We've got a customer who sets up parcel runs for clinics and island workshops. They buy bare aircraft, add their own load boxes and ground kit, and hand over a working service. They want an electric delivery drone with a fixed wing that takes off and lands vertically. They'd take 200 a year. It should sit in the middle of the market: good enough to fly every day, cheap enough that losing one doesn't end a contract.

It carries 1.5 kg, strapped on with their 20 mm webbing and taken off by hand at the far end. The load has to stay level the whole way. One charge should give 1.7 hours in the air and at least 100 km with the load on. Their pads are 3 m square. Loaded, it mustn't weigh more than 16 kg. It will get dropped in at up to 1.5 m/s now and then, and has to fly again straight after. It works outdoors in dry weather, from -20 to 60 °C. Their ground kit runs at 44.4 V, from pairs of six-cell lithium packs. The law asks for remote identification.

It travels in a van, so no piece longer than 1.6 m once it's apart. Two people should put it together without tools. They also hoist it whole on a rope sling, so give them somewhere to tie on. We're a small-batch plastics and sheet shop: there's no composite lay-up here, and 200 a year won't pay for expensive moulds.

---

## What the parcel run asks

The specified mass is 10.5 kg empty, so 12 kg with the load. My sum of the pieces and wires comes out higher, about 12.2 kg empty. I therefore size drives, wing joint and legs for 13.7 kg, or 134 N. The first aircraft must be weighed.

The cases that matter are hover at full load, a hard pull on the wing in cruise, and a 1.5 m/s landing. I aim at 1.75 m/s for the legs.

## Getting up, then flying level

| Choice | Options | Decision |
|---|---|---|
| Lift and cruise | Tail-sitter; tilting rotors; separate drives | A tail-sitter turns the load through 90°. Each tilting rotor needs a joint that carries 54 N and passes heavy leads, and a jam in transition loses the aircraft. Four fixed lift rotors and one pusher cost parked drag but need no such joint. |
| Tail | One boom behind the pod; two booms | One boom would cross the pusher's disc. Two booms pass outside it and also carry the lift motors. |
| Wing skin | Printed, 1.6 mm; formed sheet, 0.6 mm | Outside the pod, 2 × 0.58 m² × 1.6 mm × 1.07 g/cm³ is 2.0 kg. At 0.6 mm it is 0.74 kg. |
| Legs | Stiff; springing | Stopping 15.4 J in 5 mm means 3,100 N on average. Bows that give 44 mm peak near 1,220 N. |

An inverted V-tail joins the booms at its crown and closes them into a frame. The span is 2.5 m and the area 0.64 m².

## Five motors on 44.4 V

Each lift rotor carries 134 / 4 = 33.5 N. A 17 inch propeller needs 33.5^1.5 / 0.599 = 324 W of ideal power. At 44% overall efficiency that is 736 W, or 66 A for all four.

| Drive | Needs | Has |
|---|---|---|
| Lift rotor | 0.87 N m on average in hover at 6,500 rpm (estimate) | 0.9 N m rated, 1.4 peak |
| Pusher | about 0.6 N m in cruise (estimate) | 0.8 N m rated, 1.3 peak |
| Aileron | 245 Pa × 0.0295 m² × 0.054 m × 0.3 = 0.12 N m | 0.5 N m rated at the surface |

At 1,500 W a lift rotor gives about 54 N. Thrust is then 1.6 times weight, which leaves room for gusts and control. The bought lift motors run on two shielded ball bearings and have no gears.

At 20 m/s I estimate 11.7 N of drag and 390 W at the pusher. Two packs of 20 Ah in series hold 888 Wh. Two minutes of hover take 98 Wh and 100 minutes of cruise take 650 Wh. That makes 1.7 hours and 120 km, with 16% left for avionics, servos and reserve.

## A wing that slides off

A 25 × 23 mm carbon tube runs through the pod and out to the ribs over both booms. At peak hover each side lifts 108 N at a lever of 336 mm: 36 N m on 435 mm³, or 83 MPa. A 3 g pull is worse: 202 N × 476 mm = 96 N m, or 221 MPa if the sleeves carry nothing. A 12 mm tube ahead of it sets the incidence, and a captive thumb screw holds each wing.

Plywood ribs and a spar web with 4 mm square carbon caps carry the panel. From the root to the aileron, foam webs tie the thin skins together about every 45 to 50 mm, so that they don't bulge between ribs. Further out the webs are fewer, and the skins rely more on their curve.

## Booms that carry motors and tail

Peak thrust bends a boom most at the rear bolt, with 54 N × 370 mm = 20 N m. Four 3 mm carbon rods take it. The upper and lower pairs lie 21.4 mm apart, so each rod sees 467 N, or 66 MPa, even if the shell does nothing. The wing's bed opens the shell on top, so a printed saddle 322 mm long braces its edges and the upper rods.

A plywood deck under each motor plate keeps motor heat off the ASA. Two M5 bolts hold each boom, with cross pins for the fingers. The tail parts from each boom at an M32 union nut.

## Landing without a repair

Two bows of 3.42 mm 7075-T6 yield at about 1,220 N together after 44 mm, so they store ½ × 1,220 × 0.044 = 27 J. A 1.5 m/s landing brings 15.4 J, and the weight adds 134 × 0.044 = 5.9 J with the rotors stopped. An inner bend radius of 32 mm strains the outer fibre by 3.42 / 67.4 = 5.1%. The pusher's tip stands 60 mm above the floor, which leaves 16 mm at full travel if the drone lands level.

## Made without moulds that 200 a year can't pay for

| Pieces | Material | Process and what it asks |
|---|---|---|
| Skins of pod, booms, wing and tail; hatches | ASA, 0.6 to 0.8 mm | Thermoformed and routed; 1.5° of draft at the pod's and booms' partings |
| Frames, trays, ribs, spar webs, motor decks | Plywood, 3 to 6 mm | Laser-cut flat, with tabs and slots |
| Wing webs | Rigid foam, 2 mm | Laser-cut flat |
| Seam strips, fairings, motor seats, saddles, tail feet, crown | ASA | Filament printing; a face or edge to stand on |
| Landing bows | 7075-T6 | Laser-cut along the grain, bent across it |
| Motor plates, sling lugs, payload plate | 6061-T6 sheet | Laser-cut; lugs and payload plate anodised |
| Couplings | 6061-T6 tube | Turned |
| Controller covers | 6061-T6 finned profile | Sawn and drilled |
| Hinges | Aramid fabric | Laser-cut |

Motors, propellers, controllers, servos, packs, autopilot and all carbon parts are bought, so nothing needs lay-up.

## Wires that part with the airframe

D-sub plugs with power contacts mate as the wings slide on and the booms go up. Concentric contacts in the tail couplings mate at any angle. A 14 AWG pair feeds each lift controller and a 12 AWG pair the pusher's. All five motors at full power draw (4 × 1,500 + 1,300) / 44.4 = 164 A, for seconds only. An arming plug under the left wing cuts them from outside.

## Building and mending it

1. Join frames and trays, fit the electronics, then close the pod halves round them.
2. Join each wing's ribs on its spar and bond them into the lower skin. Fit out each boom in one shell. Lay the wires, then close both.
3. Slide on the wings, bolt up the booms and couple the tail.
4. Strap in the packs, fit the propellers and shut the hatches. The arming plug goes in last.

Packs come out through the front hatch. Controllers and servos come out on their own covers.

## Check against the brief

- **1.5 kg, level, 20 mm webbing:** met for weight and webbing, but not for level: it rides an estimated 5° nose-up in cruise, besides the tilts by which it steers and climbs. The wing must sit 5° steeper on pod and booms, with the trim worked out again; whether the load bears the other tilts is a question to the buyer. The payload plate has 24 mm slots, and a box strapped under it comes off by hand. It sits about 6 mm up in the belly, so a box longer than about 130 mm needs a spacer. At full leg travel a box under the plate has 152 - 44 = 108 mm of height.
- **1.7 hours and 100 km:** to be tested. The sum gives 1.7 hours and 120 km, but a box outside the belly adds drag, which has to be worked out for the buyer's largest one.
- **16 kg:** met, at 12 kg by the specification and 13.7 kg by my sum.
- **3 m pad:** met for size, at 2.50 × 1.65 m with the probe. That leaves 0.25 m at each wingtip, less than a plain satellite receiver's usual error. A finer landing aid must be chosen and its accuracy tested.
- **1.6 m pieces:** met. The longest is a boom with its propellers, 1.40 m.
- **1.5 m/s landing:** not met with drag on the feet or with the tail low (see below). To be drop-tested; the sum leaves about 5 J in a level landing.
- **-20 to 60 °C:** not met until the packs can be kept within their limits. The rest is to be tested, power board first. Lithium packs give less charge at -20 °C, and in air of 60 °C their own heat takes them past their usual 60 °C limit, so warming and cooling them has to be worked out. Dry weather asks for no seals.
- **No tools:** not met until the boom bolts and wing screws can be locked. Two people are enough: one holds a boom up, the other bolts it. The rest goes together by hand if the propellers stay on in the van, with thumb screws, union nuts and spring latches. Whether finger-tight boom bolts and wing screws stay tight in flight is to be tested. A lost bolt can drop a boom and a lost screw can free a wing, so each needs a lock that is set by hand. How it holds the head at whatever angle the fingers leave it has to be worked out.
- **44.4 V:** met, by two six-cell packs in series: 2 × 22.2 V.
- **Sling:** met. Two lugs sit on the main joiner's sleeve and take 67 N each upward. Beside the sleeve that is 67 N / 36 mm² = 1.9 MPa, and 6061-T6 yields near 275.
- **Remote identification:** not shown. A beacon sits on the tail's crown, but its approval has to be checked for the countries that the buyer names.
- **Middle price at 200 a year:** not costed. Parts, hours and the forms for the skins must be priced.
- **Flying every day:** not shown. The life of packs, bearings, hinges and bows has to be worked out.

Weak spots:

- The balance point lies about 25 mm ahead of the rotors' centre (estimate), so the front motors need 0.87 × 460 / 435 = 0.92 N m in hover. That is just over their 0.9 rated, for two minutes a flight, so motors with a higher rating must be chosen.
- In a tail-low landing that uses up the rear bow alone, the pusher's tip drops 44 × 737 / 452 = 72 mm. It stands only 60 mm up, so it can strike the ground. Both bows must stand 20 mm taller with the same travel, which leaves 80 - 72 = 8 mm at a slope of 44 / 452, or 5.6° nose-up. The angles and widths of their legs have to be worked out for that. A steeper touchdown brings the tip lower, so the autopilot must limit the nose to 5° there; whether it can in gusts is to be tested.
- With half the landing load as drag on the feet, the leg mounts are only good for an estimated 1 m/s. They must be strengthened, screw inserts included, to bear 1,220 / 2 = 610 N of drag under the taller bows.
- The upper boom rods have an estimated buckling factor of 1.7 in the cold.
- The bows' screw inserts hold about 2,460 N, against 2,140 N when the bows yield. ASA weakens in heat, so the stronger mounts must be worked out for 60 °C.
- The motor supply has no fuse, because a blown one could end a flight. But a short could start a fire, so each pack lead and motor feed needs a fuse that carries full power and blows on a short. The ratings have to be worked out so that a motor's fuse blows before a pack's fuse or protection board cuts off all five motors.

The model that follows doesn't have the fuses, bolt and screw locks, taller bows, stronger leg mounts, stronger lift motors, landing aid, steeper wing and means to warm and cool the packs yet. Fuses and locks hold up even the first flight; bows, leg mounts, motors, landing aid, wing angle, pack warming and cooling, and the test of the nose-up limit hold up release to the buyer.

design.py (build123d, millimetres) builds the pieces and their assembly, and ends with product, the parts list, where each made piece names the folder of its shop programs. Its other words: bodies: what moves as one, the first standing still; joins: how the copies of a body hold; joints: a tree, each at 0 in the pose drawn; stops: copies that meet at the end of a range; loops: pins that close a linkage; cables: drawn only; order: each copy with the way it comes from, and how far; show: about six seconds of the product at work; carries: the load of its use; yearly: how many are made in a year; spec: the ratings, loads, sizes and flows of such a product; drives: what moves each axis; tools: tool points with their payload; balances: it walks, flies, swims or balances; harnesses: wires and cables with their ends, holds and runs, cut to length. Part 1 of 5:

FILE: design.py
"""Quadplane VTOL drone, 2.5 m span: four lift rotors, a pusher, two ailerons and an inverted V-tail.

x points to the nose and y to the left wing; the origin lies on the floor under the middle of the rotors.
Things that come in pairs are drawn for the left side: copy 1 is the left one, copy 2 the right one.
"""
import math
from bisect import bisect
from collections import namedtuple
from functools import cache
from itertools import accumulate

from build123d import *


GLUE = 0.15  # bond line between a skin and what it holds
SEAM = 0.09  # each half shell ends this far from its parting plane
SEAM_STRIP, NOSE_STRIP = (16, 0.9), 7  # width and thickness of the strips that lap the seams inside; their depth in a nose
SHELL_DRAFT = 1.5  # degrees, at the parting of pod and booms
RUN_OUT = 36  # bodies are faired on past their open ends, and cut there
PLY, THICK_PLY = 3, 6
PLATE, THIN_PLATE = 3.04, 1.52  # stock gauges of aluminium
M3_CLEAR, M4_CLEAR, M5_CLEAR = 3.4, 4.5, 5.5
PILOT, SMALL_PILOT = 2.3, 1.7  # for tapping screws of 2.9 and 2.2
WAVE, GROMMET_HOLE = 0.5, 10  # a DIN 137 wave washer, pressed flat; a grommet's hole

# ---- Pod. Rows: x, half width, keel z, crown z, z of the widest line, fullness above and below it
POD = ((-368, 26, 195, 275, 237, 2.3, 2.3), (-300, 47, 176, 283, 250, 2.4, 2.6), (-220, 65, 162, 294, 266, 2.6, 2.9),
       (-135, 80, 154, 312, 282, 2.8, 3), (-40, 90, 148, 331, 296, 3.4, 3), (60, 94, 146, 337, 300, 3.6, 3),
       (160, 95, 146, 338, 290, 2.9, 3), (260, 94, 146, 338, 268, 2.5, 3), (360, 88, 146, 332, 248, 2.4, 2.8),
       (440, 76, 148, 313, 234, 2.3, 2.6), (510, 56, 159, 280, 222, 2.2, 2.3), (560, 35, 178, 247, 213, 2.1, 2.1),
       (585, 19, 192, 225, 209, 2, 2), (596, 7, 200, 214, 207, 2, 2))
POD_WALL = 0.8
POD_TAIL, POD_NOSE = POD[0][0], POD[-1][0]
ROUTED_R = 8.5  # corner radius of the pod's deep openings
HATCH_GAP = 0.7
FRONT_HATCH = Pos(158, 0, 316) * Rot(0, 8.5, 0)  # plane of the sill, from its rear end
FRONT_HATCH_LENGTH, FRONT_HATCH_R = 341, 17
CENTRE_HATCH_REAR, DECK_REAR, DECK_FRONT, DECK_Z = -258, 84, 160, 329.5
CENTRE_CORNER = 9
CENTRE_SILL = ((-216, 282), (-164, 292), (-125, 301), (-73, 315), (-18, 325), (30, 328.5), (DECK_REAR, DECK_Z))
CENTRE_LATCH, FRONT_LATCH = (-229, 0), (197, 52)  # x and y of the spring latches
LATCH_SCREWS, LATCH_SCREW_HOLE, LATCH_DEPTH, LATCH_TRAVEL, LATCH_HOLE = (22, 9), 1.8, 6.5, 8, 4.2
LATCH_SEAT = 0.05  # the screws' heads stand on the hatch's paint
LATCH_REACH, KNOB_X, KNOB = (36.5, 43.5), -3, 11
FLANGE = (6, 2)  # width and thickness of the front hatch's flanges
FIREWALL = 4
REAR_FRAME_X, LEG_FRAME_X, BAY_FRAME_X, MAIN_FRAME_X, FLOOR_FRAME_X, NOSE_FRAME_X = -260, -145, 125, 156, 307, 512
AVIONICS_Z, BATTERY_Z = 230, 184  # tops of the two trays
TAB_Y, TAB_WIDTH = 36, 20  # frames' tabs in the trays
CHEEK_Y, CHEEK_TAB_X, CHEEK_TAB_Z = 70.4, (18, 62, 106), 297
AVIONICS_WINDOWS = ((-99, 56, 108), (3, 86, 124), (88, 56, 124))  # x, length and width of the tray's windows under the boards
TRAY_WINDOW, NOSE_WINDOW = (232, 116, 44), (402, 100, 104)  # the same for the battery tray
PAYLOAD_X, PAYLOAD_Z, PAYLOAD_PLATE, PAYLOAD_SCREWS = 45, 154, (124, 88), (112, 60)
RAIL_Y, RAIL_Z, RAIL_HEIGHT = 44, PAYLOAD_Z + 5, 16
PITOT = Pos(POD_NOSE, 0, 207) * Rot(0, 95, 0)
PITOT_LENGTH, PITOT_D, PITOT_BARB, PITOT_COLLARS = 77, 6, (1.7, -34), (22, 34)
PUCK_X, PUCK_D, PUCK_Z, PUCK_HOLE = 120, 60, 338.5, 11
VENT_X, VENT_D = 57, 5
DIPOLE_X, DIPOLE_Z, DIPOLE_HOLE, DIPOLE_STEM = -219, 250, 6.4, 6
SWITCH_X, SWITCH_Z, SWITCH_HOLE = -135, 264, 8.5  # on the left side
ARMING, ARMING_WINDOW = (50, 262), (34, 20)  # x and z of the arming plug under the left wing, and its opening
KNOT = (72, 42)  # x and y of the sling's knots

# ---- Landing bows: x, top of the bow, half length of its flat top, top of the backing block's sole, top of the tray over it,
# rear and front end of the seat, widths at top, knee and toe.
# They take a landing at 1.75 m/s with full load before they yield
Bow = namedtuple("Bow", "x top flat block tray seat widths")
REAR_BOW = Bow(LEG_FRAME_X, 151, 50, 168.5, AVIONICS_Z, (-20, 35), (53, 30, 30))  # wider under the belly
FRONT_BOW = Bow(FLOOR_FRAME_X, 143.5, 52, 159.5, BATTERY_Z, (-14, 26), (33, 18, 11))  # carries two fifths of the weight
BOW_PLATE, BOW_ANGLES, BOW_KNEE_Z, BOW_TOE, BOW_R = 3.42, (50, 64), 86, 26, 32
BOW_SCREW_Y, BOW_BLOCK, BOW_PAD = 18, 54, 50
BOW_INSERT = 10  # length of the M4 inserts, which hold the bow flat on its pad
BOW_SCREW_EDGE, BOW_EAR_R = 7, (4, 4)  # from the screws to the seat's ends; corner and root radius of the ear under the seat
BLOCK_CHEEK, BLOCK_WALL, BLOCK_ROOF = 4, 2, 14  # thickness of the block's cheeks, and of its back and roof; front end of the roof
BLOCK_WINDOW, BLOCK_BAR, BLOCK_GLUE = 24, 4, 0.08  # width of the window in pad and sole, the bars at its ends; the sole's bond line
LEG_WIRE_WAY = (196, 26)  # z and diameter of the pusher supply's way through block and frame
LEG_FRAME_HOLE = (50, 205)  # y and z of the frame's lightening holes

# ---- Wing. Rows: y, x of the leading edge, fullness of the section
HALF_SPAN, ROOT_Y, ROOT_Z, ANHEDRAL = 1250, 100, 290, 0.5
PLANFORM = ((100, 189, 1.17), (250, 171, 1.06), (406, 154, 1.01), (540, 137, 1), (700, 113, 1), (850, 86, 1), (1000, 49, 1),
            (1100, 12, 1), (1170, -24, 1), (1215, -58, 1), (1240, -88, 0.85), (1250, -112, 0.35))
TRAILING_X = (-135, -169)  # at root and tip
SKIN, EDGE = 0.6, 0.6  # skin of wing and tail; half thickness of the trailing edge
FOAM_WEBS = {"Inner nose web": (147, 130, "Root rib", "Inboard boom rib"), "Inner front web": (101, 92, "Root rib", "Inboard boom rib"),
             "Inner middle web": (54, 50, "Root rib", "Inboard boom rib"), "Inner aft web": (-43.5, -38, "Root rib", "Inboard boom rib"),
             "Inner trailing web": (-88, -86, "Root rib", "Inboard boom rib"), "Outer front web": (98, 76, "Outboard boom rib", "Servo rib"),
             "Outer middle web": (52, 34, "Outboard boom rib", "Outer rib"), "Outer aft web": (-44, -44, "Outboard boom rib", "Aileron rib"),
             "Outer trailing web": (-92, -92, "Outboard boom rib", "Aileron rib"), "Tip web": (-42, -56, "Servo rib", "Tip rib")}
FOAM, FOAM_LAP = 2, 6  # their thickness, and how deep they are let into a rib that they cross
# Aerofoils in per cent of the chord, at stations that crowd toward the nose
STATIONS = [(k / 12) ** 2 for k in range(13)]
UPPER = (0, 1.8, 3.6, 5.4, 7.1, 8.6, 9.7, 10.2, 10, 8.85, 6.6, 3.45, 0)
LOWER = (0, 1.1, 2.05, 2.75, 3.15, 3.25, 3.1, 2.78, 2.34, 1.84, 1.29, 0.67, 0)
TAIL_FOIL = (0, 1.45, 2.8, 4, 5, 5.7, 6, 5.85, 5.4, 4.85, 4, 2.1, 0)
WING = Pos(0, ROOT_Y, ROOT_Z) * Rot(-ANHEDRAL, 0, 0) * Pos(0, -ROOT_Y, 0)
ROOT_GAP = 0.5
ROOT_RIB_Y, SPAR_START = ROOT_Y + ROOT_GAP + THICK_PLY / 2, ROOT_Y + ROOT_GAP + THICK_PLY + 0.1
AILERON_Y, AILERON_CHORD, AILERON_SLOPE, AILERON_HORN_Y = (548, 1094), (67, 41), 12.05, 680
Joiner = namedtuple("Joiner", "x z d bore sleeve reach")
# The main joiner slides in its sleeves. The front one is bonded in the pod, and sets the wings' incidence in slots of their root ribs
MAIN_JOINER, FRONT_JOINER = Joiner(24, 300, 25, 23, 27, 420), Joiner(135, 298, 12, 10, 12, 122)
SLEEVE_BORE, JOINER_SLOT = MAIN_JOINER.d + 0.2, (FRONT_JOINER.d + 1.6, FRONT_JOINER.d + 0.2)
SPAR_X, SPAR_END, SPAR_LAP, BOOM_RIB_LAP, CAP = 6.5, 956, 10, 4, 4
TIP_SPAR, TIP_SPAR_Y, TIP_SPAR_D = (-12, 4.5), (716, 1112), 8  # x and z, ends and diameter
UPPER_CAP_Z, LOWER_CAP_Z = (27, 15.5), -3
WING_SCREW, WING_SCREW_LENGTH, RETAINER = (72, 302), 40, (8, 12)  # thumb screw: x and z; diameter and travel of its retainer
ROOT_PLUG = (-33, 295.5)  # x and z of the root connector
LUG_WIDTH, LUG_TOP, LUG_HOLE, LUG_PITCH = 39, 346, 6.5, 11.5
FAIRING_TAIL, FAIRING_LIP = -148, 0.7  # it ends on the pod in a lip, not a feather edge
FAIRING = ((70, 34, 22, 5), (80, 17, 12, 2.6), (90, 6, 5, 1), (ROOT_Y, 0, 0, 0))  # y; growth at nose, tail and underside
BOSS_Y, SLEEVE_BOSS_Y, BOSS_WALL, BOSS_PLAY = 82, 72, 2.5, 0.4  # inner ends of the root fairing's bosses, and their play in the pod

# ---- Booms. Rows as for the pod
BOOM_Y, ROTOR_X, TUBE_Z, TUBE_D, TUBE_BORE = 406, 435, 252, 25, 23
KEEL = 238.5
BOOM = ((-579, 13.5, KEEL, 265.5, 252, 2, 2), (-540, 13.5, KEEL, 265.5, 252, 2, 2), (-508, 18, KEEL, 270, 254, 2.1, 2.1),
        (-475, 28, KEEL, 279, 262, 2.4, 2.1), (-435, 33, KEEL, 281, 266, 2.6, 2.2), (-395, 28, KEEL, 281, 264, 2.6, 2.3),
        (-350, 20, KEEL, 279, 260, 2.6, 2.8), (-312, 18, KEEL, 278, 259, 2.6, 3), (-200, 18, KEEL, 279, 259, 2.6, 3),
        (-150, 18, KEEL, 286, 259, 2.8, 3), (-105, 18, KEEL, 292, 259, 3, 3), (115, 18, KEEL, 292, 259, 3, 3),
        (155, 18, KEEL, 286, 259, 2.8, 3), (195, 18, KEEL, 279, 259, 2.6, 3), (312, 18, KEEL, 278, 259, 2.6, 3),
        (350, 20, KEEL, 279, 260, 2.6, 2.8), (395, 28, KEEL, 282, 264, 2.6, 2.3), (435, 33, KEEL, 282, 265, 2.6, 2.2),
        (475, 27, KEEL, 276, 259, 2.3, 2.2), (500, 15, 242, 264, 253, 2, 2), (513, 4, 247, 255, 251, 2, 2))
BOOM_WALL, BOOM_ROUTED_R = 0.7, 4.2
LONGERONS = [(side * y, z) for y, z in ((11.5, 272.2), (15.2, 250.8)) for side in (1, -1)]  # carbon rods from seat to seat
LONGERON_D, LONGERON_LENGTH = 3, 784
BOOM_BOLT_X, BOOM_PLUG_X, BOLT_HEAD, BOLT_BAR = (94, -65), -28, 12, 16
BOLT_D, BOLT_LENGTH, BOLT_THREAD = 5, (46, 31), 12  # M5
INSERT_SIZE = (12, 16)
BOOM_RIB = INSERT_SIZE[1] / 2 + 0.1 + THICK_PLY / 2
RIB_Y = {"Inner rib": 250, "Inboard boom rib": BOOM_Y - BOOM_RIB, "Outboard boom rib": BOOM_Y + BOOM_RIB,
         "Aileron rib": 545, "Servo rib": 720, "Outer rib": 950, "Tip rib": 1097}
NOSE_STRIPS = {"root": ("Root rib", "Inboard boom rib"), "middle": ("Outboard boom rib", "Servo rib"), "outer": ("Servo rib", "Outer rib"),
               "tip": ("Outer rib", "Tip rib")}
SEAT_Z, SEAT_LENGTH, SEAT_WALLS, EAR_SCREWS = 269, 82, (5, 8, 8), (66, 20)  # end walls: plain, for the longerons, for the tube
MOTOR_DECK, DECK_TENON, DECK_HOLE, LEAD_R = 4, 3, 46, 19  # plywood under a motor's plate; radius at which its leads leave
SADDLE_X, SADDLE_Z, BOOM_PLUG_Z = (-156, 166), 266, 277
SADDLE_BODY_X, SADDLE_TIE = (-78, 107), 6  # from the saddle's body, rails run on to a cross tie at each end
SADDLE_FLANK = ((14, SADDLE_Z), (14, 274), (12, 276), (12, 279))  # y and z up the inside of those rails
ESC_X, ESC_Z, ESC, ESC_SCREWS = 255, 244, (36, 22, 12), 77
ESC_WINDOW = 68  # a controller comes out with its plugs on
COVER, FIN, FIN_Y = (27, 1.5), (1, 5.5), (4.5, 8.75, 13)  # section of its finned cover
ESC_SOCKET_Z, BULLET_PITCH, POWER_Y, THROTTLE_Y = 9, 6, -3.5, 7  # its sockets
TUBE_FRONT, COUPLING_X = -312, -698  # the tube runs on under the rear motor, and laps the longerons by 80
TUBE_FORMER, TUBE_LEAD_HOLE = 8, (-412, 15)  # thickness of the former at its front end; x and diameter of the motor leads' way in
COUPLING_THREAD, BARREL, COUPLING_FACE, COUPLING_LENGTH, NUT_D = 32, 21, 48, 80, 36
RIVET_HOLE, RIVET_Z, RIVET_ANGLES, NUT_ENDS = 3.1, (8, 72), (134, 254, 14), (37, 58)
THREAD_END, SPIGOT_TIP, COLLAR_D, COLLAR_END, NUT_RELIEF = 34, 30, 30.5, 52, (32.4, 3)
SPIGOT_D, WIRE_WAY, STUB_ENDS = 25, 20, (-8, 82)
CONTACTS, CONTACT_FLANGE, SOCKET_FLOOR = 8, (23, 1.5), SPIGOT_TIP - 4  # the tail's contacts, and the shoulder that seats them
CONTACT_D = WIRE_WAY + 0.09  # over their ribs, which are pressed in

# ---- Drives
MOTOR_D, MOTOR_HEIGHT, MOTOR_PCD, HUB_SCREWS, HUB_HEIGHT = 60, 33, 25, 12, 6
MOTOR_Z = SEAT_Z + PLATE
Rotor = namedtuple("Rotor", "name x y hand angle")  # hand 1 turns anticlockwise, seen from above
ROTORS = (Rotor("front left rotor", ROTOR_X, BOOM_Y, -1, -4), Rotor("rear left rotor", -ROTOR_X, BOOM_Y, 1, 5),
          Rotor("front right rotor", ROTOR_X, -BOOM_Y, 1, -9), Rotor("rear right rotor", -ROTOR_X, -BOOM_Y, -1, -11))
# Blades: radius, chord, thickness, angle
LIFT_BLADE = ((8, 16, 5, 0), (24, 19, 4.6, 10), (45, 33, 4, 21), (68, 42, 3.6, 19), (100, 40, 3, 13.5), (140, 33, 2.4, 9.5),
              (180, 24, 1.8, 7.5), (205, 17, 1.4, 6.5), (216, 8, 1, 6))
PUSHER_BLADE = ((8, 16, 10, 0), (24, 19, 8, 26), (46, 26, 6, 35), (70, 31, 4.8, 29), (103, 30, 3.8, 21.5), (140, 24, 2.8, 16),
                (167, 17, 2, 13.5), (178, 9, 1.4, 13))
PUSHER_Z, PUSHER_D, PUSHER_SEAT, PUSHER_HUB, PUSHER_ANGLE = 238, 50, 53, 12, 88
PUSHER = Pos(POD_TAIL, 0, PUSHER_Z) * Rot(0, -90, 0)  # z points aft from the firewall, x up
CROSS_SCREWS = (54, 22)
BELLY_HATCH, BELLY_SLOPE = (-220, 165.5), 7.5  # x and z of the cover that carries the pusher's controller

# ---- Tail
TAIL_X, TAIL_CHORD, TAIL_SLOPE, CROWN_Z, CROWN_R = -800, 180, 46, 578, 25
FOOT_HEIGHT, PANEL, RUDDERVATOR_SPAN, RUDDERVATOR_CHORD, RUDDERVATOR_SLOPE = 27, 412, 396, 51, 7.25
TAIL_HORN_Y, TAIL_SPAR_X, TAIL_SPAR_D, COLLAR = 109, -845, 8, 7
TAIL_RIB_Y = (-195, -70, 48, 195)
TAIL_SPAR_Y = (-223, 244)  # from the knee of the crown, through the near wall of the tail tube and across its bore
TAIL_WIRE_X = -878
TAIL = Pos(0, BOOM_Y, TUBE_Z) * Rot(-TAIL_SLOPE, 0, 0) * Pos(0, -FOOT_HEIGHT - PANEL / 2, 0)  # y runs down to the foot
FOOT = Pos(0, BOOM_Y, TUBE_Z) * Rot(90 - TAIL_SLOPE, 0, 0)
FOOT_FRONT, FOOT_SOCKET = COUPLING_X - COUPLING_LENGTH - 0.2, 80
CROWN_GAP, CROWN_WALL, PRINT_WALL = 0.6, 1.1, 1.6
CROWN_PIN_X, BEACON_SCREW_Y = -882, 7
CROWN_SPAR_X, CROWN_SPAR, CROWN_KNEE_Y = -835.5, 184, 74  # the tube that ties the crown's knees, and where these start
BEACON_X, BEACON_Z, BEACON, BEACON_PLUG = -850, 593, (42, 26, 18), (-864, -17)

# ---- Control surfaces and their servos
CONTROL_WEDGE, CONTROL_SETBACK, CONTROL_GAP, HINGE_STRIP = 15, 6.5, 1, (10, 0.5)
BAY, BAY_SCREWS, BAY_COVER, SERVO_SOCKET_Z = (46, 60), (34, 53), 1.2, -29
SERVO, SERVO_LUGS, SERVO_SHAFT, SERVO_ARM, ARM_PLANE = (30, 10, 35), 35, 7, 15, 18
BAY_FLOOR = SKIN + GLUE
LINK_LENGTH, PUSHROD, CLEVIS_LENGTH, HORN_BACK, HORN_PIN = 50, 26, 18, 24, (19, -9)
HORN_FOOT, HORN_SCREWS, HORN_SCREW_HOLE = (20, 14, 1.2), ((1, 4.2), (1, -4.2)), 2.4

# ---- Electrics
PACK, PACK_X, PACK_Y, STRAP_X, STRAP_WIDTH = (195, 66, 82), 235, 35, (204, 290), 20
PACK_STOP, PACK_WINDOW = (10, 110), (141, 92.5)  # the bay takes packs 6 longer, 2 wider and 3 higher
SOCKET_Z = 285
Connector = namedtuple("Connector", "width height pin pitch screws flange mouth")  # a two-pole power plug, and its panel socket
QS8 = Connector(26, 13, 8, 13, 41, 2.5, 6)
STANDOFF, BOARD = 10, 1.6
POWER_BOARD, POWER_BOARD_X, POWER_BOARD_HOLES = (140, 90), 15, [(x, y) for x in (-62, 38) for y in (-39, 39)]
SIGNAL_BOARD, SIGNAL_BOARD_X, SIGNAL_BOARD_HOLES = (80, 108), -100, [(x, y) for x in (-35, 35) for y in (-49, 49)]
Pads = namedtuple("Pads", "x y angle pitch drill")  # a pair of pads on the power board, from its first pad
PACK_PADS, ARMING_PADS, PUSHER_PADS = [Pads(58, y, -90, 14, 5.9) for y in (28, -14)], Pads(42, 2, 180, 14, 5.9), Pads(-44, -6, 90, 12, 3.75)
LIFT_PADS = [Pads(x, y, 0, 7.2, 4.5) for y in (20, -20) for x in (-31, -61)]
# JST GH sockets on the autopilot's carrier: x, y, pins, angle
PORTS = {"outputs": (24, 0, 10, 90), "power": (17, 26, 6, 0), "switch": (3, 26, 3, 0), "airspeed": (-12, 26, 4, 0),
         "satellite": (17, -26, 4, 0), "pilot": (3, -26, 3, 0), "radio": (-24, 0, 6, 90)}
RADIO_PORT, RADIO_AERIALS, PUSHER_HOLE, FRAME_HOLE = (7, 0, 6, 90), (-7, 12), (-158, -55), (80, 246)
SUPPLY_VOLTS, HOVER_AMPS, CLIMB_AMPS, LIFT_WATTS, PUSHER_WATTS, SERVO_AMPS = 44.4, 66, 18, 1500, 1300, 2
WING_NETS = [[f"{name}_{side}" for name in ("FRONT", "REAR", "TAIL", "AILERON")] for side in "LR"]
SERVO_RAILS = [[f"+6V_{name}_{side}" for name in ("TAIL", "AILERON")] for side in "LR"]
AUTOPILOT_X, RADIO_X, RECEIVER = -176, -234, (-100, -66)
AIRSPEED_X = 472  # its compass lies far from the heavy leads
CARRIER, DAMPER, RADIO = (58, 64, 12), 4, (26, 40, 10)
DSub = namedtuple("DSub", "flange holes body power")  # mixed-contact D-sub shells B and C, IEC 60807-3
ROOT_DSUB, BOOM_DSUB = DSub(69.3, 63.5, 55, (17, 24)), DSub(53, 47, 39, (9, 16))
DSUB_WIDTH, DSUB_MATED, DSUB_BACK = 12.5, 8.5, 10
ROOT_SOCKET_Y = ROOT_Y + ROOT_GAP - DSUB_MATED


# ======================================================================================================================
# Curves, outer bodies and places
# ======================================================================================================================
def sin(degrees):
    return math.sin(math.radians(degrees))


def cos(degrees):
    return math.cos(math.radians(degrees))


def tan(degrees):
    return math.tan(math.radians(degrees))


ON_FLOOR = (Align.CENTER, Align.CENTER, Align.MIN)
HANGING = (Align.CENTER, Align.CENTER, Align.MAX)
FLIP = Rot(180, 0, 0)


def other(place):
    """The place on the right side that mirrors one on the left."""
    plane = Plane(place)
    origin, x_dir, z_dir = ((v.X, -v.Y, v.Z) for v in (plane.origin, plane.x_dir, plane.z_dir))
    return Plane(origin, x_dir, z_dir).location


def both(*places):
    return [*places, *map(other, places)]


def spot(place, x=0, y=0, z=0):
    return (place * Pos(x, y, z)).position


def corners(size):
    return [(i * size[0] / 2, j * size[1] / 2) for i in (-1, 1) for j in (-1, 1)]


def between(points, u):
    """Straight interpolation in a table of (u, v) whose u rises."""
    k = min(max(bisect([p[0] for p in points], u), 1), len(points) - 1)
    (u0, v0), (u1, v1) = points[k - 1], points[k]
    return v0 + (v1 - v0) * (u - u0) / (u1 - u0)


def blend(rows, x):
    """The row at x, on fair curves that pass through the given rows and never overshoot them."""
    k = min(max(bisect([r[0] for r in rows], x) - 1, 0), len(rows) - 2)
    step = rows[k + 1][0] - rows[k][0]
    t = (x - rows[k][0]) / step

    def slope(i, column):
        p, q = ((rows[j + 1][column] - rows[j][column]) / (rows[j + 1][0] - rows[j][0]) for j in (max(i - 1, 0), min(i, len(rows) - 2)))
        return 2 * p * q / (p + q) if p * q > 0 else 0

    return [(1 + 2 * t) * (1 - t) ** 2 * rows[k][c] + t * (1 - t) ** 2 * step * slope(k, c)
            + t * t * (3 - 2 * t) * rows[k + 1][c] + t * t * (t - 1) * step * slope(k + 1, c) for c in range(1, len(rows[0]))]


@cache
def contour(rows, x, wall=0, count=24):
    """Evenly spaced (y, z) up the left side of a pod or boom section, wall inside the skin."""
    if wall:
        fine, aft, fore = (contour(rows, x + d, 0, 96) for d in (0, -0.25, 0.25))
        points = []
        for k in range(0, 97, 96 // count):
            (y0, z0), (y1, z1) = fine[max(k - 1, 0)], fine[min(k + 1, 96)]
            ny, nz, _ = Vector((z1 - z0) * (0 < k < 96), y0 - y1).normalized()
            depth = wall * math.hypot(1, 2 * ((fore[k][0] - aft[k][0]) * ny + (fore[k][1] - aft[k][1]) * nz))
            points.append((fine[k][0] - depth * ny, fine[k][1] - depth * nz))
        return points
    half, keel, crown, mid, above, below = blend(rows, x)
    fine = []
    for angle in range(-90, 91):
        high, n = (crown - mid, above) if angle > 0 else (mid - keel, below)
        radius = (cos(angle) ** n + abs(sin(angle)) ** n) ** (-1 / n)
        y = round(half * radius * cos(angle), 9)
        fine.append((y, mid + (high - tan(SHELL_DRAFT) * y) * radius * sin(angle)))
    run = [0, *accumulate(math.dist(a, b) for a, b in zip(fine, fine[1:]))]
    tables = [list(zip(run, column)) for column in zip(*fine)]
    return [tuple(between(table, run[-1] * k / count) for table in tables) for k in range(count + 1)]


def pod_width(x, z, wall=POD_WALL + GLUE):
    """Half width of the pod at x and z."""
    return between([p[::-1] for p in contour(POD, x, wall, 96)], z)


def pod_height(x, y, wall=0):
    """Height of the pod's back at x and y."""
    return between(contour(POD, x, wall, 96)[:70:-1], abs(y))


def flank(rows, x, wall, side):
    points = [Vector(x, side * y, z) for y, z in contour(rows, x, wall)]
    step = (points[1] - points[0]).length
    ways = [Vector(0, way * side, tan(SHELL_DRAFT)) * step for way in (1, -1)]
    return Edge.make_spline(points, ways, parameters=list(range(len(points))), scale=False)


def hull_stations(rows, start, end):
    """Stations along the skin, which crowd toward both ends."""
    xs = [start + (end - start) * k / 400 for k in range(401)]
    line = [(x, 2 * blend(rows, x)[0]) for x in xs]
    run = [0, *accumulate(math.dist(a, b) for a, b in zip(line, line[1:]))]
    count = round(run[-1] / 16)
    return [between(list(zip(run, xs)), run[-1] * (k / count - 0.06 * sin(360 * k / count))) for k in range(count + 1)]


@cache
def hull(rows, wall=0):
    """The pod or a boom as one smooth solid. With wall, the room inside: it runs out at the ends, except at a boom's nose."""
    past = 0.5 * bool(wall)
    xs = hull_stations(rows, rows[0][0] - RUN_OUT, rows[-1][0] + (past if rows is POD else -wall))
    body = Solid.make_loft([Wire([flank(rows, x, wall, 1), flank(rows, x, wall, -1)]) for x in xs])
    return body.split(Plane.YZ.offset(rows[0][0] - 10 * past))


def stretch(rows, wall, start, end):
    """A hull from start to end."""
    with BuildPart() as part:
        with Locations(((start + end) / 2, 0, TUBE_Z)):
            Box(end - start, 300, 300)
        add(hull(rows, wall), mode=Mode.INTERSECT)
    return part.part


def on_pod(x, y):
    """A place on the pod's back, z along its normal."""
    normal = (pod_height(x - 5, y) - pod_height(x + 5, y), pod_height(x, y - 5) - pod_height(x, y + 5), 10)
    return Plane((x, y, pod_height(x, y)), (10, 0, -normal[0]), normal).location


def in_pod_side(x, z):
    """A place just inside the pod's left side, z along its normal."""
    normal = (pod_width(x - 5, z) - pod_width(x + 5, z), 10, pod_width(x, z - 5) - pod_width(x, z + 5))
    return Plane((x, pod_width(x, z) - 0.1, z), (10, -normal[0], 0), normal).location


def bow_screws(bow):
    """x and y of a landing bow's four screws, from its middle."""
    return [(x, y) for x in (bow.seat[0] + BOW_SCREW_EDGE, bow.seat[1] - BOW_SCREW_EDGE) for y in (BOW_SCREW_Y, -BOW_SCREW_Y)]


def trailing(y):
    return between([(ROOT_Y, TRAILING_X[0]), (HALF_SPAN, TRAILING_X[1])], y)


def foil_side(nose, tail, table, fullness=1):
    """(x, z) from nose to trailing edge on one side of an aerofoil."""
    chord = nose - tail
    return [(nose - u * chord, t * chord * fullness / 100 + EDGE * u) for u, t in zip(STATIONS, table)]


def wing_side(y, table, wall=0):
    """One side of the wing's section at y, wall inside the skin, with heights counted away from the chord."""
    nose, fullness = blend(PLANFORM, y)
    return [(x, z - wall) for x, z in foil_side(nose - 0.7 * wall, trailing(y) + wall / 2, table, fullness)]


def tail_side(wall=0):
    return [(x, z - wall) for x, z in foil_side(TAIL_X - 0.7 * wall, TAIL_X - TAIL_CHORD + wall, TAIL_FOIL)]


def half_foil(points, y, side):
    """A half aerofoil at y, closed along the level of its nose."""
    line = [Vector(x, y, side * z) for x, z in points]
    heel = Vector(line[-1].X, y, line[0].Z)
    return Wire([Edge.make_spline(line, parameters=list(range(len(line)))), Edge.make_line(line[-1], heel), Edge.make_line(heel, line[0])])


def span_stations(start, end):
    """Stations that crowd toward the root, and much more toward the tip."""
    return [start + (end - start) * (cos(30) - cos(30 + 147 * k / 30)) / (cos(30) - cos(177)) for k in range(31)]


def thickness(points, x):
    """Height of one side of an aerofoil at x."""
    nose = points[0][0]
    return blend([(math.sqrt(nose - p), z) for p, z in points], math.sqrt(nose - x))[0]


def wing_top(x, y, wall=0):
    return thickness(wing_side(y, UPPER, wall), x)


def wing_under(x, y, wall=0):
    return -thickness(wing_side(y, LOWER, wall), x)


def tail_under(x, y):
    return -thickness(tail_side(), x)


def foil_face(upper, lower, wall=0):
    """A whole aerofoil in the XY plane, wall inside the skin; an inner one ends where it is 1.2 thick."""
    line = [Vector(x, z) for x, z in upper[::-1]] + [Vector(x, -z) for x, z in lower[1:]]
    ways = [(line[min(k + 1, len(line) - 1)] - line[max(k - 1, 0)]).normalized() for k in range(len(line))]
    line = [p + Vector(way.Y, -way.X) * wall for p, way in zip(line, ways)]
    gaps = [line[0].Y - line[-1].Y, line[1].Y - line[-2].Y]
    share = max((2 * EDGE - gaps[0]) / (gaps[1] - gaps[0]), 0)
    ends = [line[0] + (line[1] - line[0]) * share, line[-1] + (line[-2] - line[-1]) * share]
    curve = Edge.make_spline(line[1:-1], parameters=list(range(len(line) - 2)))
    return Face(Wire([curve, *Wire.make_polygon([line[-2], ends[1], ends[0], line[1]], close=False).edges()]))


def wing_face(y, wall=0):
    return foil_face(wing_side(y, UPPER), wing_side(y, LOWER), wall)


def tail_face(wall=0):
    return foil_face(tail_side(), tail_side(), wall)


def wing_z(y):
    """Height of the chord plane at y."""
    return ROOT_Z - (y - ROOT_Y) * tan(ANHEDRAL)


def aileron_hinge(y):
    return trailing(y) + between(list(zip(AILERON_Y, AILERON_CHORD)), y)


Control = namedtuple("Control", "place ends hinge bay servo arm horn link")


def control(trailing_ends, chords, slope, horn_y, under):
    """Places of a control surface and its linkage in their panel's frame. ends: (y, trailing x, hinge x) in the surface's own."""
    first, last = (Vector(x, y, EDGE) for x, y in trailing_ends)
    forward = Vector(cos(slope), 0, sin(slope))
    top = Plane((first + last) / 2, forward, forward.cross(last - first))
    ends = [(p.Y, p.X, p.X + chord / cos(slope)) for p, chord in zip(map(top.to_local_coords, (first, last)), chords)]
    a, b = (top.from_local_coords((x, y, -SKIN - HINGE_STRIP[1] / 2 - 0.05)) for y, _, x in ends)
    axis = (b - a).normalized()
    hinge = Plane((a + b) / 2, axis.cross(top.z_dir), top.z_dir)
    pivot = a + axis * ((horn_y - a.Y) / axis.Y)

    # The horn stands on the surface's lower face
    face = Plane(top.from_local_coords((0, 0, -SKIN)), z_dir=-top.z_dir.rotate(Axis(first, last - first), CONTROL_WEDGE))
    along = face.z_dir.cross(axis).normalized()
    foot = pivot - face.z_dir * (pivot - face.origin).dot(face.z_dir) - along * HORN_BACK
    horn = Plane(foot - axis * (foot - pivot).dot(axis), along, along.cross(axis)).location
    horn_pin = spot(horn, HORN_PIN[0], 0, HORN_PIN[1])

    # The bay lies in the lower skin, one link's length ahead of the horn
    level = axis.cross(Vector(0, 0, 1)).normalized()
    middle = pivot + level * (LINK_LENGTH - SERVO_SHAFT) - axis * ARM_PLANE
    for _ in range(3):
        x, y = middle.X, middle.Y
        normal = Vector(under(x - 25, y) - under(x + 25, y), under(x, y - 25) - under(x, y + 25), 50).normalized()
        ahead = axis.cross(normal).normalized()
        bay = Plane((x, y, (under(x - 27, y) + under(x + 27, y)) / 2), ahead, normal).location
        servo = bay * Pos(SERVO_SHAFT, ARM_PLANE - 5, BAY_FLOOR + SERVO[1] / 2) * Rot(-90, 0, 0)
        arm = Plane(servo.position, ahead, axis).location
        reach = spot(arm, 0, SERVO_ARM, 5) - horn_pin
        middle += level * (LINK_LENGTH - reach.length) - axis * reach.dot(axis)
    link = Plane(horn_pin, reach, reach.cross(axis)).location
    return Control(top.location, ends, hinge.location, bay, servo, arm, horn, link)


AILERON = control([(trailing(y), y) for y in AILERON_Y], AILERON_CHORD, AILERON_SLOPE, AILERON_HORN_Y, wing_under)
RUDDERVATOR = control([(TAIL_X - TAIL_CHORD, s * (RUDDERVATOR_SPAN / 2 - CONTROL_GAP)) for s in (-1, 1)], [RUDDERVATOR_CHORD] * 2,
                      RUDDERVATOR_SLOPE, TAIL_HORN_Y, tail_under)
TAIL_HINGE_X = TAIL_X - TAIL_CHORD + RUDDERVATOR_CHORD
WEB_AHEAD = HINGE_STRIP[0] / 2 + 0.3 + PLY / 2  # from a hinge to the middle of its rear web
CENTRE_LATCH_AT, FRONT_LATCH_AT = on_pod(*CENTRE_LATCH), on_pod(*FRONT_LATCH)
INSERT_Z = [(round(wing_z(BOOM_Y) + wing_under(x, BOOM_Y) - 1), round(wing_z(BOOM_Y) + wing_top(x, BOOM_Y) + 1.5) - WAVE) for x in BOOM_BOLT_X]
DIPOLE = in_pod_side(DIPOLE_X, DIPOLE_Z) * Pos(0, 0, POD_WALL + GLUE + 0.1) * Rot(0, 0, -10)
PUSHER_ESC = Pos(BELLY_HATCH[0], 0, BELLY_HATCH[1]) * Rot(0, BELLY_SLOPE, 0) * Rot(0, 0, 180)  # x points to the motor
SWITCH = in_pod_side(SWITCH_X, SWITCH_Z)


# ======================================================================================================================
# Pod
# ======================================================================================================================
def pod_openings():
    """What is routed out of the pod's halves, seen from the side."""
    with BuildSketch() as openings:
        with BuildLine():
            rear, level = CENTRE_HATCH_REAR, CENTRE_SILL[0][1]
            Spline(*CENTRE_SILL, tangents=((1, 0), (1, 0)))
            Polyline(CENTRE_SILL[-1], (200, DECK_Z), (200, 380), (rear, 380), (rear, level + CENTRE_CORNER))
            RadiusArc((rear + CENTRE_CORNER, level), (rear, level + CENTRE_CORNER), CENTRE_CORNER)
            Line((rear + CENTRE_CORNER, level), CENTRE_SILL[0])
        make_face()
        with Locations(Pos(FRONT_HATCH.position.X, FRONT_HATCH.position.Z) * Rot(0, 0, -FRONT_HATCH.orientation.Y) * Pos(0, -HATCH_GAP / 2)):
            RectangleRounded(FRONT_HATCH_LENGTH, 90, FRONT_HATCH_R, align=Align.MIN)
        add(payload_opening())
        add(belly_opening())
        with Locations((-337, 180.5)):
            SlotOverall(34, 2 * ROUTED_R, rotation=-16)  # the pusher's leads and the cooling air leave here
    return openings.sketch


def payload_opening():
    with BuildSketch() as opening:
        with Locations((PAYLOAD_X, PAYLOAD_Z)):
            RectangleRounded(PAYLOAD_PLATE[0] + 2 * ROUTED_R, 30, ROUTED_R, align=(Align.CENTER, Align.MAX))
    return opening.sketch


def belly_opening():
    with BuildSketch() as opening:
        with Locations(Pos(BELLY_HATCH) * Rot(0, 0, -BELLY_SLOPE)):
            RectangleRounded(ESC_SCREWS + 9 + 2 * ROUTED_R, 30, ROUTED_R, align=(Align.CENTER, Align.MAX))
    return opening.sketch


def arming_opening():
    with BuildSketch() as opening:
        with Locations(ARMING):
            RectangleRounded(*ARMING_WINDOW, 6)
    return opening.sketch


def boss_outlines(play=0):
    """The root fairing's bosses, which pass through the pod's side."""
    with BuildSketch() as bosses:
        for joiner in (MAIN_JOINER, FRONT_JOINER):
            with Locations(joiner[:2]):
                Circle(joiner.sleeve / 2 + BOSS_WALL + play)
        with Locations(WING_SCREW):
            Circle(7 + play)
        with Locations(ROOT_PLUG):
            SlotOverall(74 + 2 * play, 17 + 2 * play)
    return bosses.sketch


@cache
def pod_skin():
    return hull(POD) - hull(POD, POD_WALL)


@cache
def pod_half():
    with BuildPart() as half:
        add(pod_skin())
        split(bisect_by=Plane.ZX.offset(SEAM))
        for openings in (pod_openings(), boss_outlines(BOSS_PLAY)):
            extrude(Plane.XZ * openings, -120, mode=Mode.SUBTRACT)
        with Locations(DIPOLE):
            Cylinder(DIPOLE_HOLE / 2, 10, mode=Mode.SUBTRACT)
        with Locations(*[(bow.x + x, y, bow.top) for bow in (REAR_BOW, FRONT_BOW) for x, y in bow_screws(bow) if y > 0]):
            Cylinder(2.5, 20, mode=Mode.SUBTRACT)
    return half.part


def make_left_pod_half():
    with BuildPart() as half:
        add(pod_half())
        with Locations(SWITCH):
            Cylinder(SWITCH_HOLE / 2, 10, mode=Mode.SUBTRACT)
        extrude(Plane.XZ * arming_opening(), -120, mode=Mode.SUBTRACT)
    return half.part


def mirrored(piece):
    with BuildPart() as right:
        mirror(piece, about=Plane.XZ)
    return right.part


def make_right_pod_half():
    return mirrored(pod_half())


def make_deck():
    """The cover between the hatches, under the satellite receiver."""
    with BuildPart() as deck:
        add(pod_skin())
        with Locations((DECK_REAR, 0, DECK_Z + 2 * SEAM)):
            Box(DECK_FRONT - DECK_REAR, 200, 20, align=(Align.MIN, Align.CENTER, Align.MIN), mode=Mode.INTERSECT)
        with Locations((PUCK_X, 0, PUCK_Z)):
            Cylinder(PUCK_HOLE / 2, 20, mode=Mode.SUBTRACT)
    return deck.part


def knob_slot(place):
    with BuildSketch(Plane(spot(place, KNOB_X + LATCH_TRAVEL / 2))) as slot:
        SlotCenterToCenter(LATCH_TRAVEL, 3.6)
    return slot.sketch


def latch_holes(place):
    """Slot for the knob and holes for the screws of a hatch latch."""
    with BuildPart() as holes:
        extrude(knob_slot(place), 6, both=True)
        with Locations(*[place * Pos(x, y) for x, y in corners(LATCH_SCREWS)]):
            Cylinder(LATCH_SCREW_HOLE / 2, 8)
    return holes.part


def centre_hatch_outline():
    """The centre hatch seen from above: it stands on the level rear end of the pod's sill, and lies just inside the rest."""
    corner, level = CENTRE_HATCH_REAR + CENTRE_CORNER, CENTRE_SILL[0][1]
    sill = Edge.make_spline([Vector(p) for p in CENTRE_SILL], [Vector(1, 0)] * 2)
    arc = [(corner - CENTRE_CORNER * sin(a), level + CENTRE_CORNER * (1 - cos(a))) for a in (55, 42, 28)]
    plan = [(x + HATCH_GAP, pod_width(x, z, POD_WALL) - HATCH_GAP) for x, z in arc]
    plan += [(x, pod_width(x, level, 0)) for x in range(corner + 3, CENTRE_SILL[0][0], 10)]
    plan += [(min(p.X, DECK_REAR - HATCH_GAP), pod_width(p.X, p.Y, POD_WALL) - HATCH_GAP) for p in (sill @ (k / 20) for k in range(21))]
    with BuildSketch() as outline:
        with BuildLine():
            Spline(*plan)
            Line(plan[0], (plan[0][0], 0))
            Line(plan[-1], (plan[-1][0], 0))
            mirror(about=Plane.XZ)
        make_face()
    return outline.sketch


def make_centre_hatch():
    with BuildPart() as hatch:
        add(pod_skin())
        extrude(Pos(0, 0, CENTRE_SILL[0][1] + 2 * SEAM) * centre_hatch_outline(), 80, dir=(0, 0, 1), mode=Mode.INTERSECT)
        add(latch_holes(CENTRE_LATCH_AT), mode=Mode.SUBTRACT)
        with Locations((VENT_X, 0, DECK_Z)):
            Cylinder(VENT_D / 2, 30, mode=Mode.SUBTRACT)  # static vent
    return hatch.part


def sill_width(u, v, wall=POD_WALL + GLUE):
    """Half width of the pod at u along the front hatch's sill and v above it."""
    at = spot(FRONT_HATCH, u, 0, v)
    return pod_width(at.X, at.Z, wall)


def front_hatch_outline():
    """The front hatch's rounded corners, seen square to its sill."""
    r, inner = FRONT_HATCH_R, FRONT_HATCH_R - HATCH_GAP
    arc = [(r - inner * cos(a), r - inner * sin(a) - HATCH_GAP / 2) for a in range(0, 91, 15)]
    rear, front = ([(end + way * u, sill_width(end + way * u, v, POD_WALL)) for u, v in arc] for end, way in ((0, 1), (FRONT_HATCH_LENGTH, -1)))
    with BuildSketch() as outline:
        with BuildLine():
            for corner in (rear, front):
                Line((corner[0][0], 0), corner[0])
                Spline(*corner)
            Polyline(rear[-1], (r + 40, 105), (FRONT_HATCH_LENGTH - r - 60, 105), front[-1])
            mirror(about=Plane.XZ)
        make_face()
    return outline.sketch


def make_front_hatch():
    with BuildPart() as hatch:
        add(FRONT_HATCH.inverse() * pod_skin())
        extrude(Pos(0, 0, HATCH_GAP / 2) * front_hatch_outline(), 80, dir=(0, 0, 1), mode=Mode.INTERSECT)
        for place in both(FRONT_LATCH_AT):
            add(latch_holes(FRONT_HATCH.inverse() * place), mode=Mode.SUBTRACT)
    return hatch.part

def hatch_flange(side, start):
    """The flange above (1) or below (-1) the front hatch's seam, from start inside each of its ends. The upper one is open at the latches."""
    rear, front = (start + FLANGE[0] if side < 0 else start - 1), FRONT_HATCH_LENGTH - start - FLANGE[0]
    us = [rear + (front - rear) * k / 8 for k in range(9)]
    edge = [(u, sill_width(u, 0) - FLANGE[0]) for u in us]
    with BuildPart() as flange:
        with Locations((FRONT_HATCH_LENGTH / 2, 0, side * FLANGE[1] / 2)):
            Box(FRONT_HATCH_LENGTH - 2 * start, 200, FLANGE[1])
        add(FRONT_HATCH.inverse() * hull(POD, POD_WALL + GLUE), mode=Mode.INTERSECT)
        with BuildSketch():
            with BuildLine():
                Spline(*edge)
                Line(edge[0], (us[0], 0))
                Line(edge[-1], (us[-1], 0))
                mirror(about=Plane.XZ)
            make_face()
        extrude(amount=5, both=True, mode=Mode.SUBTRACT)
    return flange.part


def make_hatch_sill():
    return hatch_flange(-1, 12)


def make_hatch_rim():
    return hatch_flange(1, 15)


def lining(start, end, thick=1.8):
    """A layer that lies against the inside of the pod's skin."""
    return stretch(POD, POD_WALL + GLUE, start, end) - hull(POD, POD_WALL + GLUE + thick)


def hatch_tongue(edge):
    """Bonded under a hatch's front edge, it hooks under the pod's skin."""
    with BuildPart() as tongue:
        add(lining(edge - 30, edge + 20))
        with BuildSketch(Plane.XY.offset(250)):
            with Locations((edge - 7, 0)):
                RectangleRounded(24, 20, 3)
        extrude(amount=100, mode=Mode.INTERSECT)
    return tongue.part


def make_centre_hatch_tongue():
    return hatch_tongue(DECK_REAR)


def make_front_hatch_tongue():
    return hatch_tongue(498)


@cache
def make_left_hatch_ledge():
    """The flange on which the centre hatch lies."""
    with BuildPart() as ledge:
        add(lining(-236, 72))
        with BuildSketch(Plane.XZ):
            with BuildLine():
                rails = [Spline(*[(x, z + rise) for x, z in CENTRE_SILL], tangents=((1, 0), (1, 0))) for rise in (1, -8)]
                for end in (0, 1):
                    Line(rails[0] @ end, rails[1] @ end)
            make_face()
        extrude(amount=120, dir=(0, 1, 0), mode=Mode.INTERSECT)
        with BuildSketch():
            with BuildLine():
                edges = [Spline(*[(p.X - 1, pod_width(p.X - 1, p.Y) - blunt) for p in (rail @ (k / 20) for k in range(21))])
                         for rail, blunt in zip(rails, (1.4, 0.7))]
                for end in (0, 1):
                    Line(edges[0] @ end, edges[1] @ end)
            make_face()
        extrude(amount=400, dir=(0, 0, 1), mode=Mode.INTERSECT)
    return ledge.part


def make_right_hatch_ledge():
    return mirrored(make_left_hatch_ledge())


def seam_strip(rows, wall, start, end, side):
    """Bonded by half its width inside the keel (-1) or back (1) of one shell; the other shell laps the rest."""
    width, thick = SEAM_STRIP
    sections = []
    for x in (start + (end - start) * k / 12 for k in range(13)):
        line = contour(rows, x, wall + GLUE, 96)[::-side][:30]
        outer = [Vector(x, y, between(line, abs(y))) for y in (width * k / 4 for k in range(-2, 3))]
        inner = [p - (0, 0, side * thick) for p in outer]
        faces = [Edge.make_spline(points, parameters=list(range(5))) for points in (outer, inner)]
        sections.append(Wire([faces[0], Edge.make_line(outer[-1], inner[-1]), faces[1], Edge.make_line(inner[0], outer[0])]))
    with BuildPart() as strip:
        add(Solid.make_loft(sections))
    return strip.part


def make_aft_keel_strip():
    return seam_strip(POD, POD_WALL, REAR_BOW.x + REAR_BOW.seat[1] + 1, PAYLOAD_X - PAYLOAD_PLATE[0] / 2 - 16, -1)


def make_middle_keel_strip():
    return seam_strip(POD, POD_WALL, MAIN_FRAME_X + PLY, FRONT_BOW.x + FRONT_BOW.seat[0] - 1, -1)


def make_front_keel_strip():
    return seam_strip(POD, POD_WALL, FRONT_BOW.x + FRONT_BOW.seat[1] + 1, NOSE_FRAME_X - PLY, -1)


def make_pod_back_strip():
    return seam_strip(POD, POD_WALL, POD_TAIL + FIREWALL + 1, REAR_FRAME_X - PLY, 1)


def frame_face(x, thick=PLY):
    """The pod's inside at the narrower face of a frame, with y across and z up the sketch."""
    narrow = x + math.copysign(thick / 2, x - 200)
    face = Face(Wire([flank(POD, narrow, POD_WALL + GLUE - 0.05, side) for side in (1, -1)]))
    face = Plane.YZ.offset(narrow).to_local_coords(face)
    return face if face.normal_at().Z > 0 else -face


def bolt_hole(place, x):
    """Where a latch's bolt meets the frame at x."""
    start, way = spot(place, 0, 0, -LATCH_DEPTH), Plane(place).x_dir
    at = start + way * ((x - start.X) / way.X)
    return at.Y, at.Z


def make_firewall():
    with BuildPart() as wall:
        with BuildSketch():
            add(frame_face(POD_TAIL + FIREWALL / 2, thick=FIREWALL))
            with Locations((0, PUSHER_Z)):
                Circle(16.5, mode=Mode.SUBTRACT)  # clears the motor's screws
                with Locations(*corners(CROSS_SCREWS[::-1])):
                    Circle(M5_CLEAR / 2, mode=Mode.SUBTRACT)
        extrude(amount=FIREWALL / 2, both=True)
    return wall.part


def make_rear_frame():
    with BuildPart() as frame:
        with BuildSketch():
            add(frame_face(REAR_FRAME_X))
            with Locations((0, 255)):
                RectangleRounded(80, 34, 14, mode=Mode.SUBTRACT)
            with Locations((0, 201)):
                RectangleRounded(56, 38, 16, mode=Mode.SUBTRACT)
                Rectangle(36, 60, align=(Align.CENTER, Align.MAX), mode=Mode.SUBTRACT)
            with Locations((0, 176.2)):
                Rectangle(120, 30, align=(Align.CENTER, Align.MAX), mode=Mode.SUBTRACT)  # clears the belly frame
            with Locations((0, AVIONICS_Z - PLY / 2)):
                Rectangle(2 * TAB_WIDTH + 0.2, PLY + 0.2, mode=Mode.SUBTRACT)
            with Locations(bolt_hole(CENTRE_LATCH_AT, REAR_FRAME_X)):
                Circle(LATCH_HOLE / 2, mode=Mode.SUBTRACT)
        extrude(amount=PLY / 2, both=True)
    return frame.part


def floor_frame(x, tray, bow=None):
    """A frame under a tray, with two tabs that stand in the tray's slots. Over a landing bow it stands on the backing block."""
    low, high = RAIL_Z + RAIL_HEIGHT, tray - 14
    with BuildPart() as frame:
        with BuildSketch():
            add(frame_face(x))
            with Locations((0, tray - PLY)):
                Rectangle(300, 200, align=(Align.CENTER, Align.MIN), mode=Mode.SUBTRACT)
                with GridLocations(2 * TAB_Y, 0, 2, 1):
                    Rectangle(TAB_WIDTH, 2 * PLY)
            if bow is REAR_BOW:
                with Locations((0, LEG_WIRE_WAY[0]), LEG_FRAME_HOLE, (-LEG_FRAME_HOLE[0], LEG_FRAME_HOLE[1])):
                    Circle(LEG_WIRE_WAY[1] / 2, mode=Mode.SUBTRACT)
            elif high > low:
                with Locations((0, (low + high) / 2)):
                    SlotOverall(2 * pod_width(x, (low + high) / 2) - 36, high - low, mode=Mode.SUBTRACT)
            if bow:
                with Locations((0, bow.block + 0.1)):
                    Rectangle(BOW_BLOCK + 0.6, 30, align=(Align.CENTER, Align.MAX), mode=Mode.SUBTRACT)
        extrude(amount=PLY / 2, both=True)
    return frame.part


def make_leg_frame():
    return floor_frame(LEG_FRAME_X, AVIONICS_Z, REAR_BOW)


def make_floor_frame():
    return floor_frame(FLOOR_FRAME_X, BATTERY_Z, FRONT_BOW)


def make_bay_frame():
    """Front wall of the payload bay."""
    return floor_frame(BAY_FRAME_X, AVIONICS_Z)


def socket_cutout():
    """For a QS8 panel socket."""
    with BuildSketch() as cutout:
        Rectangle(QS8.width + 2.8, QS8.height + 2.8)
        with GridLocations(QS8.screws, 0, 2, 1):
            Circle(M3_CLEAR / 2)
    return cutout.sketch


def make_main_frame():
    with BuildPart() as frame:
        with BuildSketch():
            add(frame_face(MAIN_FRAME_X))
            with Locations((0, BATTERY_Z - PLY)):
                RectangleRounded(*PACK_WINDOW, 4, align=(Align.CENTER, Align.MIN), mode=Mode.SUBTRACT)
            with Locations((0, 164), (0, 314)):
                SlotOverall(84, 14, mode=Mode.SUBTRACT)
            with Locations((PACK_Y, SOCKET_Z), (-PACK_Y, SOCKET_Z)):
                add(socket_cutout(), mode=Mode.SUBTRACT)
            with Locations((CHEEK_Y, CHEEK_TAB_Z), (-CHEEK_Y, CHEEK_TAB_Z)):
                Rectangle(PLY + 0.2, TAB_WIDTH + 0.2, mode=Mode.SUBTRACT)
            with Locations(FRAME_HOLE):
                Circle(GROMMET_HOLE / 2, mode=Mode.SUBTRACT)
            with Locations(*[bolt_hole(place, MAIN_FRAME_X) for place in both(FRONT_LATCH_AT)]):
                Circle(LATCH_HOLE / 2, mode=Mode.SUBTRACT)
        extrude(amount=PLY / 2, both=True)
    return frame.part


def make_wing_cheek():
    """Hangs tray and main frame on both wing joiners. The left one carries the arming socket."""
    rear, front, top, low = MAIN_JOINER.x - 22, MAIN_FRAME_X - PLY / 2, MAIN_JOINER.z + 22, CHEEK_TAB_Z - 16
    with BuildPart() as cheek:
        with BuildSketch(Plane.XZ):
            Polygon((rear, AVIONICS_Z), (BAY_FRAME_X, AVIONICS_Z), (BAY_FRAME_X, low - 8), (BAY_FRAME_X + 8, low), (front, low), (front, CHEEK_TAB_Z + 14),
                    (MAIN_JOINER.x + 16, top), (rear + 12, top), (rear, top - 12), align=None)
            with Locations(*[(x, AVIONICS_Z) for x in CHEEK_TAB_X]):
                Rectangle(TAB_WIDTH, 2 * PLY)
            with Locations((front, CHEEK_TAB_Z)):
                Rectangle(2 * PLY, TAB_WIDTH)
            for joiner in (MAIN_JOINER, FRONT_JOINER):
                with Locations(joiner[:2]):
                    Circle(joiner.sleeve / 2 + 0.2, mode=Mode.SUBTRACT)
            with Locations(WING_SCREW):
                Circle(M4_CLEAR / 2, mode=Mode.SUBTRACT)
            with Locations(ARMING):
                add(socket_cutout(), mode=Mode.SUBTRACT)
            with Locations((98, 271)):
                SlotOverall(62, 30, rotation=90, mode=Mode.SUBTRACT)
        extrude(amount=PLY / 2, both=True)
    return cheek.part


def make_nose_frame():
    with BuildPart() as frame:
        with BuildSketch():
            add(frame_face(NOSE_FRAME_X))
            with Locations((0, 226.5)):
                RectangleRounded(78, 75, 30, mode=Mode.SUBTRACT)
            with Locations((0, BATTERY_Z - PLY / 2)):
                Rectangle(2 * TAB_WIDTH + 0.2, PLY + 0.2, mode=Mode.SUBTRACT)
        extrude(amount=PLY / 2, both=True)
    return frame.part


def tray_face(start, end, top, frames, tab_x):
    """A tray that reaches the skin on both sides, with slots for its frames and a tab at one end."""
    side = [(x, pod_width(x, top - PLY)) for x in (start + (end - start) * k / 10 for k in range(11))]
    with BuildSketch() as tray:
        with BuildLine():
            Spline(*side)
            Line(side[0], (start, 0))
            Line(side[-1], (end, 0))
            mirror(about=Plane.XZ)
        make_face()
        with Locations((tab_x, 0)):
            Rectangle(PLY + 1, 2 * TAB_WIDTH)
        with Locations(*[(x, y) for x in frames for y in (-TAB_Y, TAB_Y)]):
            Rectangle(PLY + 0.2, TAB_WIDTH + 0.2, mode=Mode.SUBTRACT)
    return tray.sketch


STANDOFFS = ([(POWER_BOARD_X + x, y) for x, y in POWER_BOARD_HOLES] + [(SIGNAL_BOARD_X + x, y) for x, y in SIGNAL_BOARD_HOLES])


def make_avionics_tray():
    """Its front edge is the packs' rear stop."""
    with BuildPart() as tray:
        with BuildSketch():
            add(tray_face(REAR_FRAME_X + PLY / 2, BAY_FRAME_X + 6, AVIONICS_Z, (LEG_FRAME_X, BAY_FRAME_X), REAR_FRAME_X))
            with Locations(*STANDOFFS):
                Circle(M3_CLEAR / 2, mode=Mode.SUBTRACT)
            for x, length, width in AVIONICS_WINDOWS:
                with Locations((x, 0)):
                    RectangleRounded(length, width, 12, mode=Mode.SUBTRACT)
            with Locations((RADIO_X, 37), (RADIO_X, -37)):
                SlotOverall(36, 20, mode=Mode.SUBTRACT)
            with Locations(*[(x, y) for x in CHEEK_TAB_X for y in (CHEEK_Y, -CHEEK_Y)]):
                Rectangle(TAB_WIDTH + 0.2, PLY + 0.2, mode=Mode.SUBTRACT)
            with Locations(PUSHER_HOLE):
                Circle(GROMMET_HOLE / 2, mode=Mode.SUBTRACT)  # the pusher controller's signal lead
        extrude(amount=PLY, dir=(0, 0, 1))
    return tray.part


STRAPS = [(x + (STRAP_WIDTH + 4) * (y < 0) * (1 if x < PACK_X else -1), y) for y in (PACK_Y, -PACK_Y) for x in STRAP_X]


def make_battery_tray():
    with BuildPart() as tray:
        with BuildSketch():
            add(tray_face(BAY_FRAME_X + PLY / 2, NOSE_FRAME_X - PLY / 2, BATTERY_Z, (FLOOR_FRAME_X,), NOSE_FRAME_X))
            with Locations(*[(MAIN_FRAME_X + PLY / 2, y) for y in (-86, 86)]):
                Rectangle(60, 40, align=(Align.MAX, Align.CENTER), mode=Mode.SUBTRACT)
            with Locations(*STRAPS):
                with GridLocations(0, PACK[1] + 1, 1, 2):
                    SlotOverall(STRAP_WIDTH + 3, 3, mode=Mode.SUBTRACT)
            for (x, length, width), y in ((TRAY_WINDOW, PACK_Y), (TRAY_WINDOW, -PACK_Y), (NOSE_WINDOW, 0)):
                with Locations((x, y)):
                    RectangleRounded(length, width, 18, mode=Mode.SUBTRACT)
        extrude(amount=PLY, dir=(0, 0, 1))
    return tray.part


def make_pack_stop():
    """Keeps the packs from sliding forward, and so the centre of gravity in its place."""
    with BuildPart() as stop:
        Box(*PACK_STOP, PLY, align=ON_FLOOR)
    return stop.part


def lug_outline(play=0):
    radius = LUG_WIDTH / 2 + play
    with BuildSketch() as outline:
        with Locations((0, -17 - play)):
            RectangleRounded(2 * radius, LUG_TOP - MAIN_JOINER.z + 17 + 2 * play, 5, align=(Align.CENTER, Align.MIN))
    return outline.sketch


def make_sling_lug():
    """Threaded on the main joiner's sleeve, so that the sling lifts the aircraft by its spar."""
    with BuildPart() as lug:
        with BuildSketch(Plane.XZ):
            add(lug_outline())
            Circle(MAIN_JOINER.sleeve / 2 + 0.1, mode=Mode.SUBTRACT)
            with Locations((0, LUG_TOP - 9 - MAIN_JOINER.z)):
                with GridLocations(LUG_PITCH, 0, 3, 1):
                    Circle(LUG_HOLE / 2, mode=Mode.SUBTRACT)
        extrude(amount=PLATE / 2, both=True)
    return lug.part


def fairing_hollow():
    """All of the root section but its wall, the collars and ties of the bosses, the lug's seat and the floor under the wing socket."""
    with BuildSketch() as hollow:
        with Locations((0, ROOT_Z)):
            add(wing_face(ROOT_Y, PRINT_WALL))
        add(boss_outlines(PRINT_WALL), mode=Mode.SUBTRACT)
        with Locations(WING_SCREW, FRONT_JOINER[:2]):
            Rectangle(PRINT_WALL, 80, mode=Mode.SUBTRACT)
        with Locations(MAIN_JOINER[:2]):
            Rectangle(LUG_WIDTH + 2 * PRINT_WALL, 80, mode=Mode.SUBTRACT)
        with Locations(ROOT_PLUG):
            Rectangle(ROOT_DSUB.flange + 10, 30, align=(Align.CENTER, Align.MAX), mode=Mode.SUBTRACT)
    return hollow.sketch
